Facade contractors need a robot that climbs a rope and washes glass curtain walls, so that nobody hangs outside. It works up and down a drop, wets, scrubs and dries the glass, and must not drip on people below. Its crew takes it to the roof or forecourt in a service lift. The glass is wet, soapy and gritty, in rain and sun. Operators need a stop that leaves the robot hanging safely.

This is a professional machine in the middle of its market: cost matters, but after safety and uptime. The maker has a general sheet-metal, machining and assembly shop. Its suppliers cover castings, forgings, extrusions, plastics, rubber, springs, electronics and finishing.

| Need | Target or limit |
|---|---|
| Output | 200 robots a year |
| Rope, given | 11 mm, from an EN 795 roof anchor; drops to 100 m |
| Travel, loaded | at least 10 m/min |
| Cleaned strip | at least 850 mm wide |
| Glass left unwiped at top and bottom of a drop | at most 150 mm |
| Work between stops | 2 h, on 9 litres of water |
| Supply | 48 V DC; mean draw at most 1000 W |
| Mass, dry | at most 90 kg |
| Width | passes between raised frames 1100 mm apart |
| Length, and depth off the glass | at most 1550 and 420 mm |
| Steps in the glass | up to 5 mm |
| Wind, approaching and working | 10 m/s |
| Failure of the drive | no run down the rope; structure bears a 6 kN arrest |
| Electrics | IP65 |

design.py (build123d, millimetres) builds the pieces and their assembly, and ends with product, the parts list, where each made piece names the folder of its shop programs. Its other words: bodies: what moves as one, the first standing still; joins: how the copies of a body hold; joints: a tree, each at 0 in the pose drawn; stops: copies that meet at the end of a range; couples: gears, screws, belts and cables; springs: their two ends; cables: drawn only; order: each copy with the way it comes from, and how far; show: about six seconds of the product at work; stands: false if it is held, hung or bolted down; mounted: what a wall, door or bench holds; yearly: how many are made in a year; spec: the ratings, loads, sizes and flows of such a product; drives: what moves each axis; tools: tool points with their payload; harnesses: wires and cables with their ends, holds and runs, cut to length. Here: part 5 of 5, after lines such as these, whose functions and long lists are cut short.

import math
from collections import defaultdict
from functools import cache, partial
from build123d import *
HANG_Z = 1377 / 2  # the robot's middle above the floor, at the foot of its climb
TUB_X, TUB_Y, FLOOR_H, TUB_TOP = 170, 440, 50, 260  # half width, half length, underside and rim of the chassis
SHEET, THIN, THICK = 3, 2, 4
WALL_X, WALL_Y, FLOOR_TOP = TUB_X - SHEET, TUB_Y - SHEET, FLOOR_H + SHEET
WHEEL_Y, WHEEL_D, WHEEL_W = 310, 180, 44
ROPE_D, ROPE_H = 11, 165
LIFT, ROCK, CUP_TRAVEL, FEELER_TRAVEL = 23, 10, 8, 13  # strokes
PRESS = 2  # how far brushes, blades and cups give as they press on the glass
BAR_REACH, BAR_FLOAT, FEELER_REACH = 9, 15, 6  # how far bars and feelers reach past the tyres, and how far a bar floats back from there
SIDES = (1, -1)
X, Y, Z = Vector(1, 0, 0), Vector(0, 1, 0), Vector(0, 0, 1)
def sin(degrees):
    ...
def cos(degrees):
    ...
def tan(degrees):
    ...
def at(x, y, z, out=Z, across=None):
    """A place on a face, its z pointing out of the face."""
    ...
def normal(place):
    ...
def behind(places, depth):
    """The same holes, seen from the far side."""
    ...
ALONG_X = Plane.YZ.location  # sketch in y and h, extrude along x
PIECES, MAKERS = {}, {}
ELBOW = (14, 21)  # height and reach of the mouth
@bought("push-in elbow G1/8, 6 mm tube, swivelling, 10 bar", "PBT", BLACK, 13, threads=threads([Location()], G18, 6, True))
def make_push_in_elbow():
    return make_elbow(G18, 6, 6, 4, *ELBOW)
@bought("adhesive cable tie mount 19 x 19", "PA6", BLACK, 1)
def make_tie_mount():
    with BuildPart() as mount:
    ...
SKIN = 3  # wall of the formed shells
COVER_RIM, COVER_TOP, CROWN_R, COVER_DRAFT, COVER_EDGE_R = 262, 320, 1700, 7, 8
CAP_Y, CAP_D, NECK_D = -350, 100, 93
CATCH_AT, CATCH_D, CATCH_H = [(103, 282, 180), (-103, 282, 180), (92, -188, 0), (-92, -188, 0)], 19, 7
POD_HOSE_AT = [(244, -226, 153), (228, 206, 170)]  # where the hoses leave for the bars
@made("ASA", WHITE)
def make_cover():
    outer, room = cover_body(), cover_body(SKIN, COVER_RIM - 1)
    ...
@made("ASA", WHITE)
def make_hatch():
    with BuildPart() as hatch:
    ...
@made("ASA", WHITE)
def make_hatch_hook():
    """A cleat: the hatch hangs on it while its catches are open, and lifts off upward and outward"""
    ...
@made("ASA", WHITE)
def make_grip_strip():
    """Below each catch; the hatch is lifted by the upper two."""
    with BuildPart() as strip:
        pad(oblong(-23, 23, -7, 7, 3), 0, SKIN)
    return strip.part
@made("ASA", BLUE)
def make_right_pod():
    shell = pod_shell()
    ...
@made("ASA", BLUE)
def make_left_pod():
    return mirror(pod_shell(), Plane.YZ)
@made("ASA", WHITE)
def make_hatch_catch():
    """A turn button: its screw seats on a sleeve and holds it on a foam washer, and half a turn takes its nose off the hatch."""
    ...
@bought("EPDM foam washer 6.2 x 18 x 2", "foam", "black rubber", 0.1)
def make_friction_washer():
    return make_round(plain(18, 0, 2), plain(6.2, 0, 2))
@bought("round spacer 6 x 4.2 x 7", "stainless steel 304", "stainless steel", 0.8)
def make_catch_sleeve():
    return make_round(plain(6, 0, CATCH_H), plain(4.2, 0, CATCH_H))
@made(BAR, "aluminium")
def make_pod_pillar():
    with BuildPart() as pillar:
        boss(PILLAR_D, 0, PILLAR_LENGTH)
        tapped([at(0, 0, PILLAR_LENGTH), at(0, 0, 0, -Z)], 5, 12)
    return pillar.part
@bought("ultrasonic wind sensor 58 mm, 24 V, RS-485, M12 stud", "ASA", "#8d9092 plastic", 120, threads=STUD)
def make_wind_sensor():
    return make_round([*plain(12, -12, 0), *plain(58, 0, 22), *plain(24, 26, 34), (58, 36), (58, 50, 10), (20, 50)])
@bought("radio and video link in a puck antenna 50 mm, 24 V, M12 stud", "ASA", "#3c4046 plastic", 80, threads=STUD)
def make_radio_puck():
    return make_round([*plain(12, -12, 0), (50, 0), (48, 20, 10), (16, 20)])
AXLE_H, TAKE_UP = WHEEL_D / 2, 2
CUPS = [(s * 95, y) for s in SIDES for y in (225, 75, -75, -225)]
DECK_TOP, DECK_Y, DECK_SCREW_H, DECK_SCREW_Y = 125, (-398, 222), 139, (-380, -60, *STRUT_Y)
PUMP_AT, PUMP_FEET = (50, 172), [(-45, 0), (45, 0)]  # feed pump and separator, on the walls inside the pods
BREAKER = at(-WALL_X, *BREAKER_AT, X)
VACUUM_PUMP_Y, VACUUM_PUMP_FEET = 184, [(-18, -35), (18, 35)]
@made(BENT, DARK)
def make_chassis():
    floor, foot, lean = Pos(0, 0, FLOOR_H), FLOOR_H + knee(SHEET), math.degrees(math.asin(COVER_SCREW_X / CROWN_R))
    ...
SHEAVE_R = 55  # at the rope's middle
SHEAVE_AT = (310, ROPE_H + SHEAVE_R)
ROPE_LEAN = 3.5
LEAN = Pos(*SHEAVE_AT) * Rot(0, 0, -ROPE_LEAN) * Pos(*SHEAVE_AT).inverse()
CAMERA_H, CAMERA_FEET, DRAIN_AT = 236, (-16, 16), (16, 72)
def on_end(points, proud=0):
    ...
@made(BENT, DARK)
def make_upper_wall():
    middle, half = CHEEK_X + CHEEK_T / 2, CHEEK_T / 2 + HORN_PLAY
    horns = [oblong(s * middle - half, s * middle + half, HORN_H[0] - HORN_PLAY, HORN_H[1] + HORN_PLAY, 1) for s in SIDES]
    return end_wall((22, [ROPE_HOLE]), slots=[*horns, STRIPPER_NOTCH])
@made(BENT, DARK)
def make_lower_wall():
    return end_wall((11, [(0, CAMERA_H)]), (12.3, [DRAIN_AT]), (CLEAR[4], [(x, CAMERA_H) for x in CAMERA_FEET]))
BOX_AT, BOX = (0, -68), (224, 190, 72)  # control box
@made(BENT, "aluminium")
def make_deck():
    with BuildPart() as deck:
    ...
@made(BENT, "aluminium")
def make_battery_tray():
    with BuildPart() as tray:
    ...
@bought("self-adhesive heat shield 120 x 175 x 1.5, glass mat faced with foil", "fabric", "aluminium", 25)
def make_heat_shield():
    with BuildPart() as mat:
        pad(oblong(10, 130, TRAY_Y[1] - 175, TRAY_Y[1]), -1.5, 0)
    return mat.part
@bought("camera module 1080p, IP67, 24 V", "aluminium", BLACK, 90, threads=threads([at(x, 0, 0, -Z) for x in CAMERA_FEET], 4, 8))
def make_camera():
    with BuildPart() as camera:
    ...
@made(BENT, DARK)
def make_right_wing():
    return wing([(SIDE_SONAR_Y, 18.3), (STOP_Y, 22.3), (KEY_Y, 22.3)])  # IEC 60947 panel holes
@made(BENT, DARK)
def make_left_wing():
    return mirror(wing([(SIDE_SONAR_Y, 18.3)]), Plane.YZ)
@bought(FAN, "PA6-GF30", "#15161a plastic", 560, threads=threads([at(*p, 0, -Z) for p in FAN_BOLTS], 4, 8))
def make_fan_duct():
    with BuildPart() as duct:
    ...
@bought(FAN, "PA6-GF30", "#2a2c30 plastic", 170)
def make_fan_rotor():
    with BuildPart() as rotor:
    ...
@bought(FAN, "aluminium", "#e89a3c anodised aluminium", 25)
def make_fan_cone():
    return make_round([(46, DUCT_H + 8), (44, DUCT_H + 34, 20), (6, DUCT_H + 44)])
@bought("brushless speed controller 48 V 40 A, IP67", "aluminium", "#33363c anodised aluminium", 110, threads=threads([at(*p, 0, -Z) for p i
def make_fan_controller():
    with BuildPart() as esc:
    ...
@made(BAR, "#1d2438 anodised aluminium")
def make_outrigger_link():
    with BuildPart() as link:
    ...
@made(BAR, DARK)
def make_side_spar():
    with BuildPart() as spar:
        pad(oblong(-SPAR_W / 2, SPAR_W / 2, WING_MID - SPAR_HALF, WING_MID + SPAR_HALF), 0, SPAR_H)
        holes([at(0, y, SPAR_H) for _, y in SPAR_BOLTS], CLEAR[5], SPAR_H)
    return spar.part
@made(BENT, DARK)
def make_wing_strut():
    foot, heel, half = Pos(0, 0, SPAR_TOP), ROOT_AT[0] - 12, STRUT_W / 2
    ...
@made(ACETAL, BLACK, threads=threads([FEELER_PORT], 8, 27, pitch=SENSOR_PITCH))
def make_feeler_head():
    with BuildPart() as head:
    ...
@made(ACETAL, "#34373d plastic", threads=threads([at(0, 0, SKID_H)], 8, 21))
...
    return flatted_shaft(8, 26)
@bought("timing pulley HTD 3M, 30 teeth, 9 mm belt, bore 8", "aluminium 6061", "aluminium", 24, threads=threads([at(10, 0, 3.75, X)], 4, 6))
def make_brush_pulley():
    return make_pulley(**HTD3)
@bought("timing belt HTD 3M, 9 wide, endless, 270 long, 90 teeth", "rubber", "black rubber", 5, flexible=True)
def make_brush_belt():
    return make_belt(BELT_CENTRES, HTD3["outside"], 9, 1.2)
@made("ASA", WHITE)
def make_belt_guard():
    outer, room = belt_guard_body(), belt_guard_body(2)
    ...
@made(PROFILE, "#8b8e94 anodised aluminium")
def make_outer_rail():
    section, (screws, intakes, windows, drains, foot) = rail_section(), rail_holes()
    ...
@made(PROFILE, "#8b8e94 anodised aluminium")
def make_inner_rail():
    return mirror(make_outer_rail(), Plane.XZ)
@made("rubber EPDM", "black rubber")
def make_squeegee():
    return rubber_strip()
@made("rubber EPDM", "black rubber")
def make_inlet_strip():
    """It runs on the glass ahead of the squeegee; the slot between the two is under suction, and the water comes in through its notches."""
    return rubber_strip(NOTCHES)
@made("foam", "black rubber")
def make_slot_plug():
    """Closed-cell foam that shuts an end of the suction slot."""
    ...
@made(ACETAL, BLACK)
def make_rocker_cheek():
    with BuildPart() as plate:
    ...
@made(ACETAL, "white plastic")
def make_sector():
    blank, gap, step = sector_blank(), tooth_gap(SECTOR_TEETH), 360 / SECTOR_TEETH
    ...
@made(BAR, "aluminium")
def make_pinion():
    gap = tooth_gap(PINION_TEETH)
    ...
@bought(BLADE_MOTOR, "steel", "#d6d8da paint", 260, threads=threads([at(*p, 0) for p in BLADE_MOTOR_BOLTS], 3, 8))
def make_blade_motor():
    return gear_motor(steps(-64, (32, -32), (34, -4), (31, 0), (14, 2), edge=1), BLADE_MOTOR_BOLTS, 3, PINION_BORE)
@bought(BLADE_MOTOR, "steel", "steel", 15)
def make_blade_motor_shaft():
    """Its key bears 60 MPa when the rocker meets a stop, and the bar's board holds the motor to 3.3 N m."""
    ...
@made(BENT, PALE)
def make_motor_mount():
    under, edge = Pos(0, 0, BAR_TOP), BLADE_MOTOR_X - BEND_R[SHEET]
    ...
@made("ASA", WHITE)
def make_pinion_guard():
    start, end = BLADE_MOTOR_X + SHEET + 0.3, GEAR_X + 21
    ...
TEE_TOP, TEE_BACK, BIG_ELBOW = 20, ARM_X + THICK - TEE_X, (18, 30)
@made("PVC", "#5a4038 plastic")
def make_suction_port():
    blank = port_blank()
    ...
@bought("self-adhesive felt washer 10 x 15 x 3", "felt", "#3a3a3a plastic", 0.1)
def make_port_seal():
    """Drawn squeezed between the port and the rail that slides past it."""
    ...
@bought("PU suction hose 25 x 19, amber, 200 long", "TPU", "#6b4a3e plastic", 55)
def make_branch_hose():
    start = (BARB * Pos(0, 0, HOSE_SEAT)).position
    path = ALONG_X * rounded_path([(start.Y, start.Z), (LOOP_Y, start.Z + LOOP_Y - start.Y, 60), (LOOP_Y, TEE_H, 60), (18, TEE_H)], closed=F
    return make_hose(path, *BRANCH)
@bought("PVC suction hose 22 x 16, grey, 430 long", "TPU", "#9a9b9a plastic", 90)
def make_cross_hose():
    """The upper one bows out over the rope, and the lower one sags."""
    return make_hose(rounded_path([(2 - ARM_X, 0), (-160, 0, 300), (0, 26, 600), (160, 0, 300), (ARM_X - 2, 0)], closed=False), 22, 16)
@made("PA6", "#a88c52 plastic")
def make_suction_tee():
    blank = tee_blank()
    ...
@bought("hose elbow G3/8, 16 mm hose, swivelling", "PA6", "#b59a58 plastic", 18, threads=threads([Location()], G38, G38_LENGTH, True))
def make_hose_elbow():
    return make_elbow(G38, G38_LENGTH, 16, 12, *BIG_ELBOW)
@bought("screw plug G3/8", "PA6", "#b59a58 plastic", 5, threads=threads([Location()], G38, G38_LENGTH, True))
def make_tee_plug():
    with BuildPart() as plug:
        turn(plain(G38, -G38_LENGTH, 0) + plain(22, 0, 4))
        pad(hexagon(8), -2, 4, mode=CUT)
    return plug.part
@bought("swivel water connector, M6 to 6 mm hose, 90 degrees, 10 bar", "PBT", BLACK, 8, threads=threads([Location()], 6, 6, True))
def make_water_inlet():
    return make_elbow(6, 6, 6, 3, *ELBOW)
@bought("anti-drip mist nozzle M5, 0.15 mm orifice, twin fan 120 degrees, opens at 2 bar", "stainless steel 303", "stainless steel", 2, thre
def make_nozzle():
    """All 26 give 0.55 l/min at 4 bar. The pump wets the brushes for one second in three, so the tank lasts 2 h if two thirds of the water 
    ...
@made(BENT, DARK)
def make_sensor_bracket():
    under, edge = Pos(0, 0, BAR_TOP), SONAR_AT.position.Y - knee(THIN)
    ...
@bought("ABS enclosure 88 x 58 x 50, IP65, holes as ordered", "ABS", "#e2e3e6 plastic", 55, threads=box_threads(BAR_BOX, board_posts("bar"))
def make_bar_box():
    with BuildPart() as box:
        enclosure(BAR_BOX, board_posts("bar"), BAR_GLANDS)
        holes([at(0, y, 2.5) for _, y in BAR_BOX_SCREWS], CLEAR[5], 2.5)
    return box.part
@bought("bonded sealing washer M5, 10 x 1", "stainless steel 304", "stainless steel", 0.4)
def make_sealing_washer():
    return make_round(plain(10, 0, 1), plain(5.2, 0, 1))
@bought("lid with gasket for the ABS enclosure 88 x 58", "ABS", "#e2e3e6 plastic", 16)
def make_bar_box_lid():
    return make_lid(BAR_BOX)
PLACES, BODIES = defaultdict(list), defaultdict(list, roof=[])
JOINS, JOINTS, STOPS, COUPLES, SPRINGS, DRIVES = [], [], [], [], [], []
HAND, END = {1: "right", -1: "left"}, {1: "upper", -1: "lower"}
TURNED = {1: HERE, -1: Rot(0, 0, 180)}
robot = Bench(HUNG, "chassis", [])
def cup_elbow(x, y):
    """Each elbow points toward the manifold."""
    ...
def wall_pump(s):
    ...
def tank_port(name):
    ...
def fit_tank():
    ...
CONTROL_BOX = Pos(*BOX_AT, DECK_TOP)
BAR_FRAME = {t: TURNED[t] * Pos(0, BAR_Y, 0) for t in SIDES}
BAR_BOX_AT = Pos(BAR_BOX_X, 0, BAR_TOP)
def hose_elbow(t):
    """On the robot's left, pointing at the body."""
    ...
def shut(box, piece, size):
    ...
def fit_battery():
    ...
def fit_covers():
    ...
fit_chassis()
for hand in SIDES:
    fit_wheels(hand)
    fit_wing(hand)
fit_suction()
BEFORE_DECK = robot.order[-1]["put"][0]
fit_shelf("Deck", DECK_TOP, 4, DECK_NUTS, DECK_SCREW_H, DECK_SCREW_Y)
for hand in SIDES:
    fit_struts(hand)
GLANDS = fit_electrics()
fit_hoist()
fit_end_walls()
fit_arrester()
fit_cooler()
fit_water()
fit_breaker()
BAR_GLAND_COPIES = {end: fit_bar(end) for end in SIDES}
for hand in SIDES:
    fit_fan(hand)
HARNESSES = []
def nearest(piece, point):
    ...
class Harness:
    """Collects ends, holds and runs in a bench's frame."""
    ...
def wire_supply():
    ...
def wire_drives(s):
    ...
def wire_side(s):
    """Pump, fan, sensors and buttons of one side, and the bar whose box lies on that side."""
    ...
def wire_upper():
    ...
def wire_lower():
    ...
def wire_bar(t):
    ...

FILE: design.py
def mouth(place, size):
    """Where a hose goes onto an elbow."""
    return place * at(size[1], 0, size[0], X)


def hose(name, kind, d, start, end, **far_end):
    line = Harness(name)
    for key, (piece, place), more in (("from", start, {}), ("to", end, far_end)):
        line.end(key, piece, "fitting", place.position, normal(place), **more)
    line.entry["cables"] = [{"kind": kind, "d": d, "from": "from", "to": "to"}]
    return line

def lay_hoses():
    def valve(place, piece="Check valve"):
        return piece, place * Pos(0, 0, VALVE_LENGTH)
    for k, ((x, y), port) in enumerate(zip(CUPS, MANIFOLD_PORTS), 1):
        way = [(0.76 * x, 0.44 * y, 78)] * (abs(y) > 100)  # round the inner cup
        hose(f"Cup hose {k}", "blue PU hose", 6, ("Push in elbow", mouth(cup_elbow(x, y), ELBOW)), valve(port)).run("from", *way, "to")
    for t, (piece, port) in zip(SIDES, INTAKES):
        intake = at(0, t * (VACUUM_PUMP_Y - 58), PORT_H, Y * -t)
        hose(f"{END[t].capitalize()} vacuum hose", "blue PU hose", 6, ("Vacuum pump", intake), valve(port, piece)).run("from", "to")
    outlet, union = (TURNED[-1] * place for place in (Pos(0, VACUUM_PUMP_Y, FLOOR_TOP) * VACUUM_OUTLET, *behind(on_end([DRAIN_AT]), SHEET)))
    line = hose("Drain hose", "black PU hose", 6, ("Vacuum pump", outlet), valve(union, "Drain union"), after="@lower wall")
    line.run("from", (-22, -225, 102), line.tie("floor", "Chassis-1", (union.position.X, -274, FLOOR_TOP), Z, Y, 6, True), "to")
    laid(BEFORE_DECK)
    for t in SIDES:
        name, (x, y, h) = END[t].capitalize(), POD_HOSE_AT[t > 0]
        feed, recovery = (at(s * (TUB_X + PUMP_MOUTH[1]), PUMP_AT[0] + t * PUMP_MOUTH[0], PUMP_AT[1], Y * t) for s in SIDES)
        line = hose(f"{name} feed hose", "black PU hose", 6, ("Feed pump", feed), ("Water inlet", mouth(BAR_FRAME[t] * INLETS[t], ELBOW)), after="Right pod-1")
        line.run("from", (x, y, h), (240, t * 400, 195), (215, t * 520, 215), (110, t * 520, 185), (75, t * 532, 140), "to")
        line = hose(f"{name} recovery hose", "grey PVC hose", 16, ("Separator", recovery), ("Hose elbow", mouth(BAR_FRAME[t] * hose_elbow(t), BIG_ELBOW)), after="Left pod-1")
        saddle = (-TUB_X - NIP_GUARD_Z[0] - 34, t * (WHEEL_Y - 11), AXLE_H + NIP_GUARD_R - 34 * tan(NIP_GUARD_DRAFT))
        tie = line.tie("guard", nearest("Nip guard", robot.point(*saddle)), saddle, Z.rotate(Axis.Y, -NIP_GUARD_DRAFT), Y, 16, after="Left pod-1")
        line.run("from", (-x, y, h), tie, (-238, t * 425, 190), "to")
    line = hose("Tank hose", "clear PU hose", 8, ("Tank elbow", mouth(tank_port("feed"), TANK_ELBOW)), ("Feed pump", wall_pump(1) * at(0, 0, -10, -Z)))
    line.run("from", (142, -174, 230), (130, -172, 168), line.tie("box", "Control box-1", (BOX[0] / 2, -56, 145), X, Y, 8), (124, 18, 162), "to")
    for name, piece, port in (("return", "Tank elbow", SEPARATOR_DRAIN), ("vent", "Tank vent", SEPARATOR_VENT)):  # through the left wall's window
        foot = wall_pump(-1) * port
        line, h = hose(f"{name.capitalize()} hose", "clear PU hose", 8, (piece, mouth(tank_port(name), TANK_ELBOW)), ("Separator", foot)), foot.position.Z
        line.run("from", (-150, -175, h + 6), (-181, -165, h), (-196, -125, h), "to")


def laid(after=None):
    for harness in HARNESSES:
        harness.setdefault("after", after or robot.order[-1]["put"][0])


wire_supply()
wire_upper()
wire_lower()
for hand in SIDES:
    wire_drives(hand)
    wire_side(hand)
    wire_bar(hand)
laid()
robot.each("Terminal boot", [BREAKER * Pos(*stud, 24) * Rot(0, 0, turned) for stud, turned in zip(BREAKER_STUDS, (180, -90))], 14, press="Breaker-1")
fit_tank()
lay_hoses()
laid()

shut(robot.on(CONTROL_BOX), "Control box lid", BOX)
for way, frame in BAR_FRAME.items():
    shut(robot.on(frame * BAR_BOX_AT, f"{END[way]} float"), "Bar box lid", BAR_BOX)
fit_battery()
fit_covers()
robot.put("Roof anchor", Pos(0, ANCHOR_Y, EYE_AT[1]), Y * 50, body="roof")


def rope_round(centre, radius, angles, sense):
    return [["chassis", robot.point(0, centre[0] + radius * cos(a), centre[1] + radius * sin(a)), robot.way(Vector(0, -sin(a), cos(a)) * sense)] for a in angles]


TAIL_H = COVER_TOP + SKIN + CATCH_H
ROPE = [["roof", robot.point(0, ANCHOR_Y, EYE_AT[1]), robot.way(-Y)], ["chassis", robot.point(0, *EYE_AT), robot.way(-Y)],
        ["chassis", robot.point(0, *EYE_FOOT), robot.on(ALONG_X * LEAN).way(-X)],
        *rope_round(SHEAVE_AT, SHEAVE_R, [270 - ROPE_LEAN, *range(225, 44, -45)], -1), *rope_round(PINCH_AT, PINCH_R, range(270, 451, 45), 1),
        ["chassis", robot.point(2, 240, TAIL_H + 4), robot.way(-Y)], ["chassis", robot.point(60, CAP_Y, TAIL_H), robot.way(Vector(0.08, -1, 0))],
        ["chassis", robot.point(70, ROPE_D - HANG_Z, TAIL_H - 20), robot.way(-Y)]]


UPPER_BAR = robot.on(BAR_FRAME[1])
FLOWS = [{"of": "water", "bar": 4, "in": UPPER_BAR.on(mouth(INLETS[1], ELBOW)).point(0, 0, -2), "out": UPPER_BAR.on(NOZZLES[6]).point(0, 0, 2), "bore": 2}]


# The actuators run right out, and the glass holds the sprung bars back
BARS_DOWN = {f"{end} {joint}": h for end in END.values() for joint, h in (("lift", -BAR_REACH), ("float", BAR_REACH - PRESS))}


def bars_at(h):
    return {joint: h * joint.endswith("lift") for joint in BARS_DOWN}


def working(climb, spin, blades, seconds):
    """A stretch of cleaning that ends climb mm above the start, after the brushes have turned by spin."""
    wheel = round(math.degrees(2 * climb / WHEEL_D))
    return {"move": {"sheave": round(math.degrees(climb / SHEAVE_R)), "pinch pulley": round(math.degrees(climb / PINCH_R)), "right lower wheel": -wheel, "left lower wheel": wheel,
                     "upper brush": spin, "lower brush": -spin, "right fan": -blades, "left fan": -blades, "arrester wheel": -round(math.degrees(2 * climb / ARRESTER_WHEEL_D))}, "seconds": seconds, "steady": True}


def copies(piece):
    shape = MAKERS[piece]()
    return [place * shape for place in PLACES[piece]]


if __name__ == "__main__":
    assembly = Compound(children=[
        *copies("Chassis"),  # Chassis
        *copies("Clinch nut M4"),  # Clinch nut M4
        *copies("Axle"),  # Axle
        *copies("Bearing 6004 outer"),  # Bearing 6004 outer
        *copies("Bearing 6004 inner"),  # Bearing 6004 inner
        *copies("Axle spacer"),  # Axle spacer
        *copies("Axle housing"),  # Axle housing
        *copies("Circlip 20"),  # Circlip 20
        *copies("Wheel motor"),  # Wheel motor
        *copies("Wheel motor shaft"),  # Wheel motor shaft
        *copies("Cap screw M5x20"),  # Cap screw M5x20
        *copies("Key 5x50"),  # Key 5x50
        *copies("Wheel pulley"),  # Wheel pulley
        *copies("Lock nut M5"),  # Lock nut M5
        *copies("Wheel belt"),  # Wheel belt
        *copies("Nip guard"),  # Nip guard
        *copies("Button screw M4x10"),  # Button screw M4x10
        *copies("Wheel centre"),  # Wheel centre
        *copies("Tyre"),  # Tyre
        *copies("Large washer"),  # Large washer
        *copies("Cap screw M6x16"),  # Cap screw M6x16
        *copies("Right wing"),  # Right wing
        *copies("Clinch nut M6"),  # Clinch nut M6
        *copies("Range sensor"),  # Range sensor
        *copies("Panel nut M18"),  # Panel nut M18
        *copies("Stop button"),  # Stop button
        *copies("Panel nut M22"),  # Panel nut M22
        *copies("Key switch"),  # Key switch
        *copies("Fan controller"),  # Fan controller
        *copies("Side spar"),  # Side spar
        *copies("Outrigger link"),  # Outrigger link
        *copies("Feeler stem"),  # Feeler stem
        *copies("Feeler spring"),  # Feeler spring
        *copies("Feeler head"),  # Feeler head
        *copies("Feeler sensor"),  # Feeler sensor
        *copies("Panel nut M8"),  # Panel nut M8
        *copies("Cap screw M5x60"),  # Cap screw M5x60
        *copies("Feeler skid"),  # Feeler skid
        *copies("Button screw M6x12"),  # Button screw M6x12
        *copies("Grommet"),  # Grommet
        *copies("Left wing"),  # Left wing
        *copies("Cup guide"),  # Cup guide
        *copies("Panel nut M20"),  # Panel nut M20
        *copies("Glide ring"),  # Glide ring
        *copies("Cup lip"),  # Cup lip
        *copies("Cup back"),  # Cup back
        *copies("Cup stem"),  # Cup stem
        *copies("Jam nut"),  # Jam nut
        *copies("Cup spring"),  # Cup spring
        *copies("Circlip 14"),  # Circlip 14
        *copies("Push in elbow"),  # Push in elbow
        *copies("Vacuum manifold"),  # Vacuum manifold
        *copies("Check valve"),  # Check valve
        *copies("Intake filter"),  # Intake filter
        *copies("Sump strainer"),  # Sump strainer
        *copies("Relief valve"),  # Relief valve
        *copies("Vacuum sensor"),  # Vacuum sensor
        *copies("Button screw M5x10"),  # Button screw M5x10
        *copies("Vacuum pump"),  # Vacuum pump
        *copies("Deck"),  # Deck
        *copies("Deck edge strip"),  # Deck edge strip
        *copies("Wall edge strip"),  # Wall edge strip
        *copies("Clinch nut M5"),  # Clinch nut M5
        *copies("Button screw M5x8"),  # Button screw M5x8
        *copies("Wing strut"),  # Wing strut
        *copies("Button screw M5x12"),  # Button screw M5x12
        *copies("Cap screw M5x55"),  # Cap screw M5x55
        *copies("Control box"),  # Control box
        *copies("Tank buffer"),  # Tank buffer
        *copies("Main board"),  # Main board
        *copies("Power board"),  # Power board
        *copies("Cap screw M3x8"),  # Cap screw M3x8
        *copies("Cable gland 9"),  # Cable gland 9
        *copies("Gland nut M16"),  # Gland nut M16
        *copies("Cable gland 10"),  # Cable gland 10
        *copies("Cable gland 13"),  # Cable gland 13
        *copies("Gland nut M20"),  # Gland nut M20
        *copies("Button screw M4x8"),  # Button screw M4x8
        *copies("Reducer case"),  # Reducer case
        *copies("Worm wheel"),  # Worm wheel
        *copies("Worm"),  # Worm
        *copies("Servo stator"),  # Servo stator
        *copies("Servo rotor"),  # Servo rotor
        *copies("Drive cheek"),  # Drive cheek
        *copies("Spring post"),  # Spring post
        *copies("Cam bush"),  # Cam bush
        *copies("Button screw M8x16"),  # Button screw M8x16
        *copies("Sheave shaft"),  # Sheave shaft
        *copies("Key 8x32"),  # Key 8x32
        *copies("Key 8x50"),  # Key 8x50
        *copies("Sheave"),  # Sheave
        *copies("Circlip 25"),  # Circlip 25
        *copies("Hoist pin"),  # Hoist pin
        *copies("Pinch eccentric"),  # Pinch eccentric
        *copies("Pinch pulley"),  # Pinch pulley
        *copies("Bearing 61906 outer"),  # Bearing 61906 outer
        *copies("Bearing 61906 inner"),  # Bearing 61906 inner
        *copies("Dowel 4x20"),  # Dowel 4x20
        *copies("Pinch lever"),  # Pinch lever
        *copies("Washer M16"),  # Washer M16
        *copies("Pinch pin"),  # Pinch pin
        *copies("Guide spacer"),  # Guide spacer
        *copies("Rope guide"),  # Rope guide
        *copies("Cap screw M5x35"),  # Cap screw M5x35
        *copies("Rope stripper"),  # Rope stripper
        *copies("Anvil"),  # Anvil
        *copies("Cam shaft"),  # Cam shaft
        *copies("Lock cam"),  # Lock cam
        *copies("Spring pin"),  # Spring pin
        *copies("Button screw M8x20"),  # Button screw M8x20
        *copies("Button screw M6x20"),  # Button screw M6x20
        *copies("Bearing cheek"),  # Bearing cheek
        *copies("Pinch spring"),  # Pinch spring
        *copies("Seat washer"),  # Seat washer
        *copies("Shoulder screw"),  # Shoulder screw
        *copies("Bearing cap"),  # Bearing cap
        *copies("Cap screw M5x16"),  # Cap screw M5x16
        *copies("Lock sensor"),  # Lock sensor
        *copies("Lock solenoid"),  # Lock solenoid
        *copies("Lock armature"),  # Lock armature
        *copies("Cross bar"),  # Cross bar
        *copies("Upper wall"),  # Upper wall
        *copies("Lift actuator"),  # Lift actuator
        *copies("Lift rod"),  # Lift rod
        *copies("Rod bracket"),  # Rod bracket
        *copies("Button screw M6x16"),  # Button screw M6x16
        *copies("Lower wall"),  # Lower wall
        *copies("Camera"),  # Camera
        *copies("Drain union"),  # Drain union
        *copies("Panel nut M12"),  # Panel nut M12
        *copies("Arrester frame"),  # Arrester frame
        *copies("Arrester wheel"),  # Arrester wheel
        *copies("Rope eye"),  # Rope eye
        *copies("Cap screw M8x60"),  # Cap screw M8x60
        *copies("Lock nut M8"),  # Lock nut M8
        *copies("Cooling fan"),  # Cooling fan
        *copies("Cooling rotor"),  # Cooling rotor
        *copies("Feed pump"),  # Feed pump
        *copies("Separator"),  # Separator
        *copies("Recovery blower"),  # Recovery blower
        *copies("Blower hose"),  # Blower hose
        *copies("Exhaust hose"),  # Exhaust hose
        *copies("Breaker"),  # Breaker
        *copies("Hood"),  # Hood
        *copies("Set screw M8x8"),  # Set screw M8x8
        *copies("Nozzle"),  # Nozzle
        *copies("Gutter felt 222"),  # Gutter felt 222
        *copies("Gutter felt 481"),  # Gutter felt 481
        *copies("Gutter felt 247"),  # Gutter felt 247
        *copies("Hood skirt"),  # Hood skirt
        *copies("Sector"),  # Sector
        *copies("Outer rail"),  # Outer rail
        *copies("Cap screw M3x12"),  # Cap screw M3x12
        *copies("Slot plug"),  # Slot plug
        *copies("Squeegee"),  # Squeegee
        *copies("Inlet strip"),  # Inlet strip
        *copies("Inner rail"),  # Inner rail
        *copies("Brush core"),  # Brush core
        *copies("Drive stub"),  # Drive stub
        *copies("Idle stub"),  # Idle stub
        *copies("Brush sleeve"),  # Brush sleeve
        *copies("Button screw M4x16"),  # Button screw M4x16
        *copies("Rocker cheek"),  # Rocker cheek
        *copies("Motor plate"),  # Motor plate
        *copies("Brush boss"),  # Brush boss
        *copies("Bearing 6001 outer"),  # Bearing 6001 outer
        *copies("Bearing 6001 inner"),  # Bearing 6001 inner
        *copies("Idle plate"),  # Idle plate
        *copies("Dowel 6x18"),  # Dowel 6x18
        *copies("Brush motor"),  # Brush motor
        *copies("Brush motor shaft"),  # Brush motor shaft
        *copies("Button screw M4x12"),  # Button screw M4x12
        *copies("Brush pulley"),  # Brush pulley
        *copies("Set screw M4x6"),  # Set screw M4x6
        *copies("Brush belt"),  # Brush belt
        *copies("Belt guard"),  # Belt guard
        *copies("Motor mount"),  # Motor mount
        *copies("Blade motor"),  # Blade motor
        *copies("Blade motor shaft"),  # Blade motor shaft
        *copies("Button screw M3x8"),  # Button screw M3x8
        *copies("Pinion"),  # Pinion
        *copies("Cap screw M5x12"),  # Cap screw M5x12
        *copies("Pinion guard"),  # Pinion guard
        *copies("Right arm"),  # Right arm
        *copies("Slider"),  # Slider
        *copies("Linear bush"),  # Linear bush
        *copies("Circlip 21"),  # Circlip 21
        *copies("Bar spring"),  # Bar spring
        *copies("Suction tee"),  # Suction tee
        *copies("Cap screw M4x14"),  # Cap screw M4x14
        *copies("Lock nut M4"),  # Lock nut M4
        *copies("Tee plug"),  # Tee plug
        *copies("Cross hose"),  # Cross hose
        *copies("Suction port"),  # Suction port
        *copies("Port seal"),  # Port seal
        *copies("Branch hose"),  # Branch hose
        *copies("Left arm"),  # Left arm
        *copies("Hose elbow"),  # Hose elbow
        *copies("Water inlet"),  # Water inlet
        *copies("Button screw M6x8"),  # Button screw M6x8
        *copies("Sensor bracket"),  # Sensor bracket
        *copies("Bar box"),  # Bar box
        *copies("Sealing washer"),  # Sealing washer
        *copies("Bar board"),  # Bar board
        *copies("Cable gland 5"),  # Cable gland 5
        *copies("Gland nut M12"),  # Gland nut M12
        *copies("Cable gland 6"),  # Cable gland 6
        *copies("Guide rod"),  # Guide rod
        *copies("Lift sleeve"),  # Lift sleeve
        *copies("Button screw M6x30"),  # Button screw M6x30
        *copies("Fan duct"),  # Fan duct
        *copies("Fan rotor"),  # Fan rotor
        *copies("Fan cone"),  # Fan cone
        *copies("Pod pillar"),  # Pod pillar
        *copies("Battery"),  # Battery
        *copies("Tie mount"),  # Tie mount
        *copies("Wind sensor"),  # Wind sensor
        *copies("Radio puck"),  # Radio puck
        *copies("Level sensor"),  # Level sensor
        *copies("Terminal boot"),  # Terminal boot
        *copies("Tank"),  # Tank
        *copies("Tank elbow"),  # Tank elbow
        *copies("Dip pipe"),  # Dip pipe
        *copies("Tank vent"),  # Tank vent
        *copies("Cup filter"),  # Cup filter
        *copies("Tank strap"),  # Tank strap
        *copies("Control box lid"),  # Control box lid
        *copies("Bar box lid"),  # Bar box lid
        *copies("Battery tray"),  # Battery tray
        *copies("Heat shield"),  # Heat shield
        *copies("Cap screw M6x14"),  # Cap screw M6x14
        *copies("Right pod"),  # Right pod
        *copies("Left pod"),  # Left pod
        *copies("Cover"),  # Cover
        *copies("Hatch"),  # Hatch
        *copies("Hatch hook"),  # Hatch hook
        *copies("Grip strip"),  # Grip strip
        *copies("Catch sleeve"),  # Catch sleeve
        *copies("Friction washer"),  # Friction washer
        *copies("Hatch catch"),  # Hatch catch
        *copies("Cap gasket"),  # Cap gasket
        *copies("Tank cap"),  # Tank cap
        *copies("Roof anchor"),  # Roof anchor
    ])

product = {
    "name": "Facade cleaning robot",
    "yearly": 200,
    "pieces": {name: PIECES[name] for name in PLACES},
    "bodies": dict(BODIES),
    "joins": JOINS,
    "joints": [{"name": "climb", "type": "cord", "on": "roof", "moves": "chassis", "at": ROPE[0][1], "axis": [0, 0, -1], "range": [-400, 0]}, *JOINTS],
    "stops": STOPS,
    "couples": COUPLES,
    "springs": SPRINGS,
    "drives": DRIVES,
    "tools": [{"on": "Tank-1", "at": robot.point(0, sum(TANK_Y) / 2, (DECK_TOP + TANK_TOP) / 2), "payload_kg": 9}],
    # Rails   BAT         48 V, 47 A at most: battery > 60 A breaker > battery loom > power board; the fans run flat out only to seat the cups, with hoist, wheels and cleaning stopped
    #         +48V        48 V, 45 A: BAT through the 60 A DC relay K1; its precharge (22 ohm, fuse 0.63 A) times out after a second; the controller reads +24V_UPPER to see K1's state
    #         COIL        24 V, 0.7 A: +24V through the controller's switch (radio stop), the stop button and the key switch (right loom); it holds K1 in and the rope lock open
    #         +24V_UPPER  24 V, 5 A, and +24V_LOWER alike: converters on +48V, each for one bar and its two lift actuators
    #         +24V        24 V, 5 A: converter on BAT, so that cups and controller stay on after a stop; +5V, 0.5 A, from it on the main board
    #                     Each branch that leaves the box has its own fuse: left, right and head sensors 0.5 A, radio 1 A, camera with cooling fan 1 A, each pump and the stop loop 2 A, gauge 0.25 A
    # Hoist servo (16 A peak): its own CAN driver reads the encoder and lifts the spring brake; hoist loom, fuse 25 A; CAN in the upper loom
    # Wheel motors (2.1 A): their own CAN drivers and encoders; left and right power loom, fuse 10 A; CAN in the lower loom
    # Fans (21 A): a speed controller on each wing; power loom, a 25 A fuse each, fan phases; throttle in the left and right loom
    # Brush (2.5 A) and blade motors (0.7 A), range sensors of the bars: bridges and input of the bar board; bar loom; 24 V and RS-485 in the left and right loom
    # Lift actuators (0.7 A): a bridge of the main board for each pair; upper and lower loom
    # Vacuum pumps (0.8 A), rope lock (0.6 A, shut without COIL): switches of the main board; upper and lower loom. Feed pump (1 A): right loom
    # Recovery blower (2.5 A): its own driver; left power loom, on the wheel motor's fuse; enabled through the upper loom. Cooling fan (0.25 A, always on): lower loom
    # Feelers and side range sensors: inputs of the main board; left and right loom. Level sensor: left loom. Vacuum, lock and wind sensor: upper loom. Camera and radio: lower loom
    "cables": [{"d": ROPE_D, "finish": "#3b4258 rubber", "through": ROPE}],
    "harnesses": HARNESSES,
    "order": robot.order,
    "show": [
        {"move": {**BARS_DOWN, "upper blades": ROCK, "lower blades": -ROCK, "right fan": -720, "left fan": -720}, "seconds": 0.5},
        working(280, 1080, 3600, 2),
        {"move": bars_at(LIFT), "seconds": 0.6},
        {"move": {**BARS_DOWN, "upper blades": -ROCK, "lower blades": ROCK}, "seconds": 0.6},
        working(0, 0, 7200, 2),
        {"move": {**bars_at(0), "upper blades": 0, "lower blades": 0, "rope lock": LOCK_SWING}, "seconds": 0.5},
    ],
    "stands": False,
    "mounted": ["Roof anchor-1"],
    # Mean power while cleaning: fans at 7.5 N each 320 W, hoist 280 over climb and descent, 24 V loads 220, blower 120, wheels 60; 2.3 kW at most
    "spec": {"size": [1025, 368, 1377], "grams": 73000, "volts": 48, "watts": 1000, "run_hours": 2, "flows": FLOWS},
}
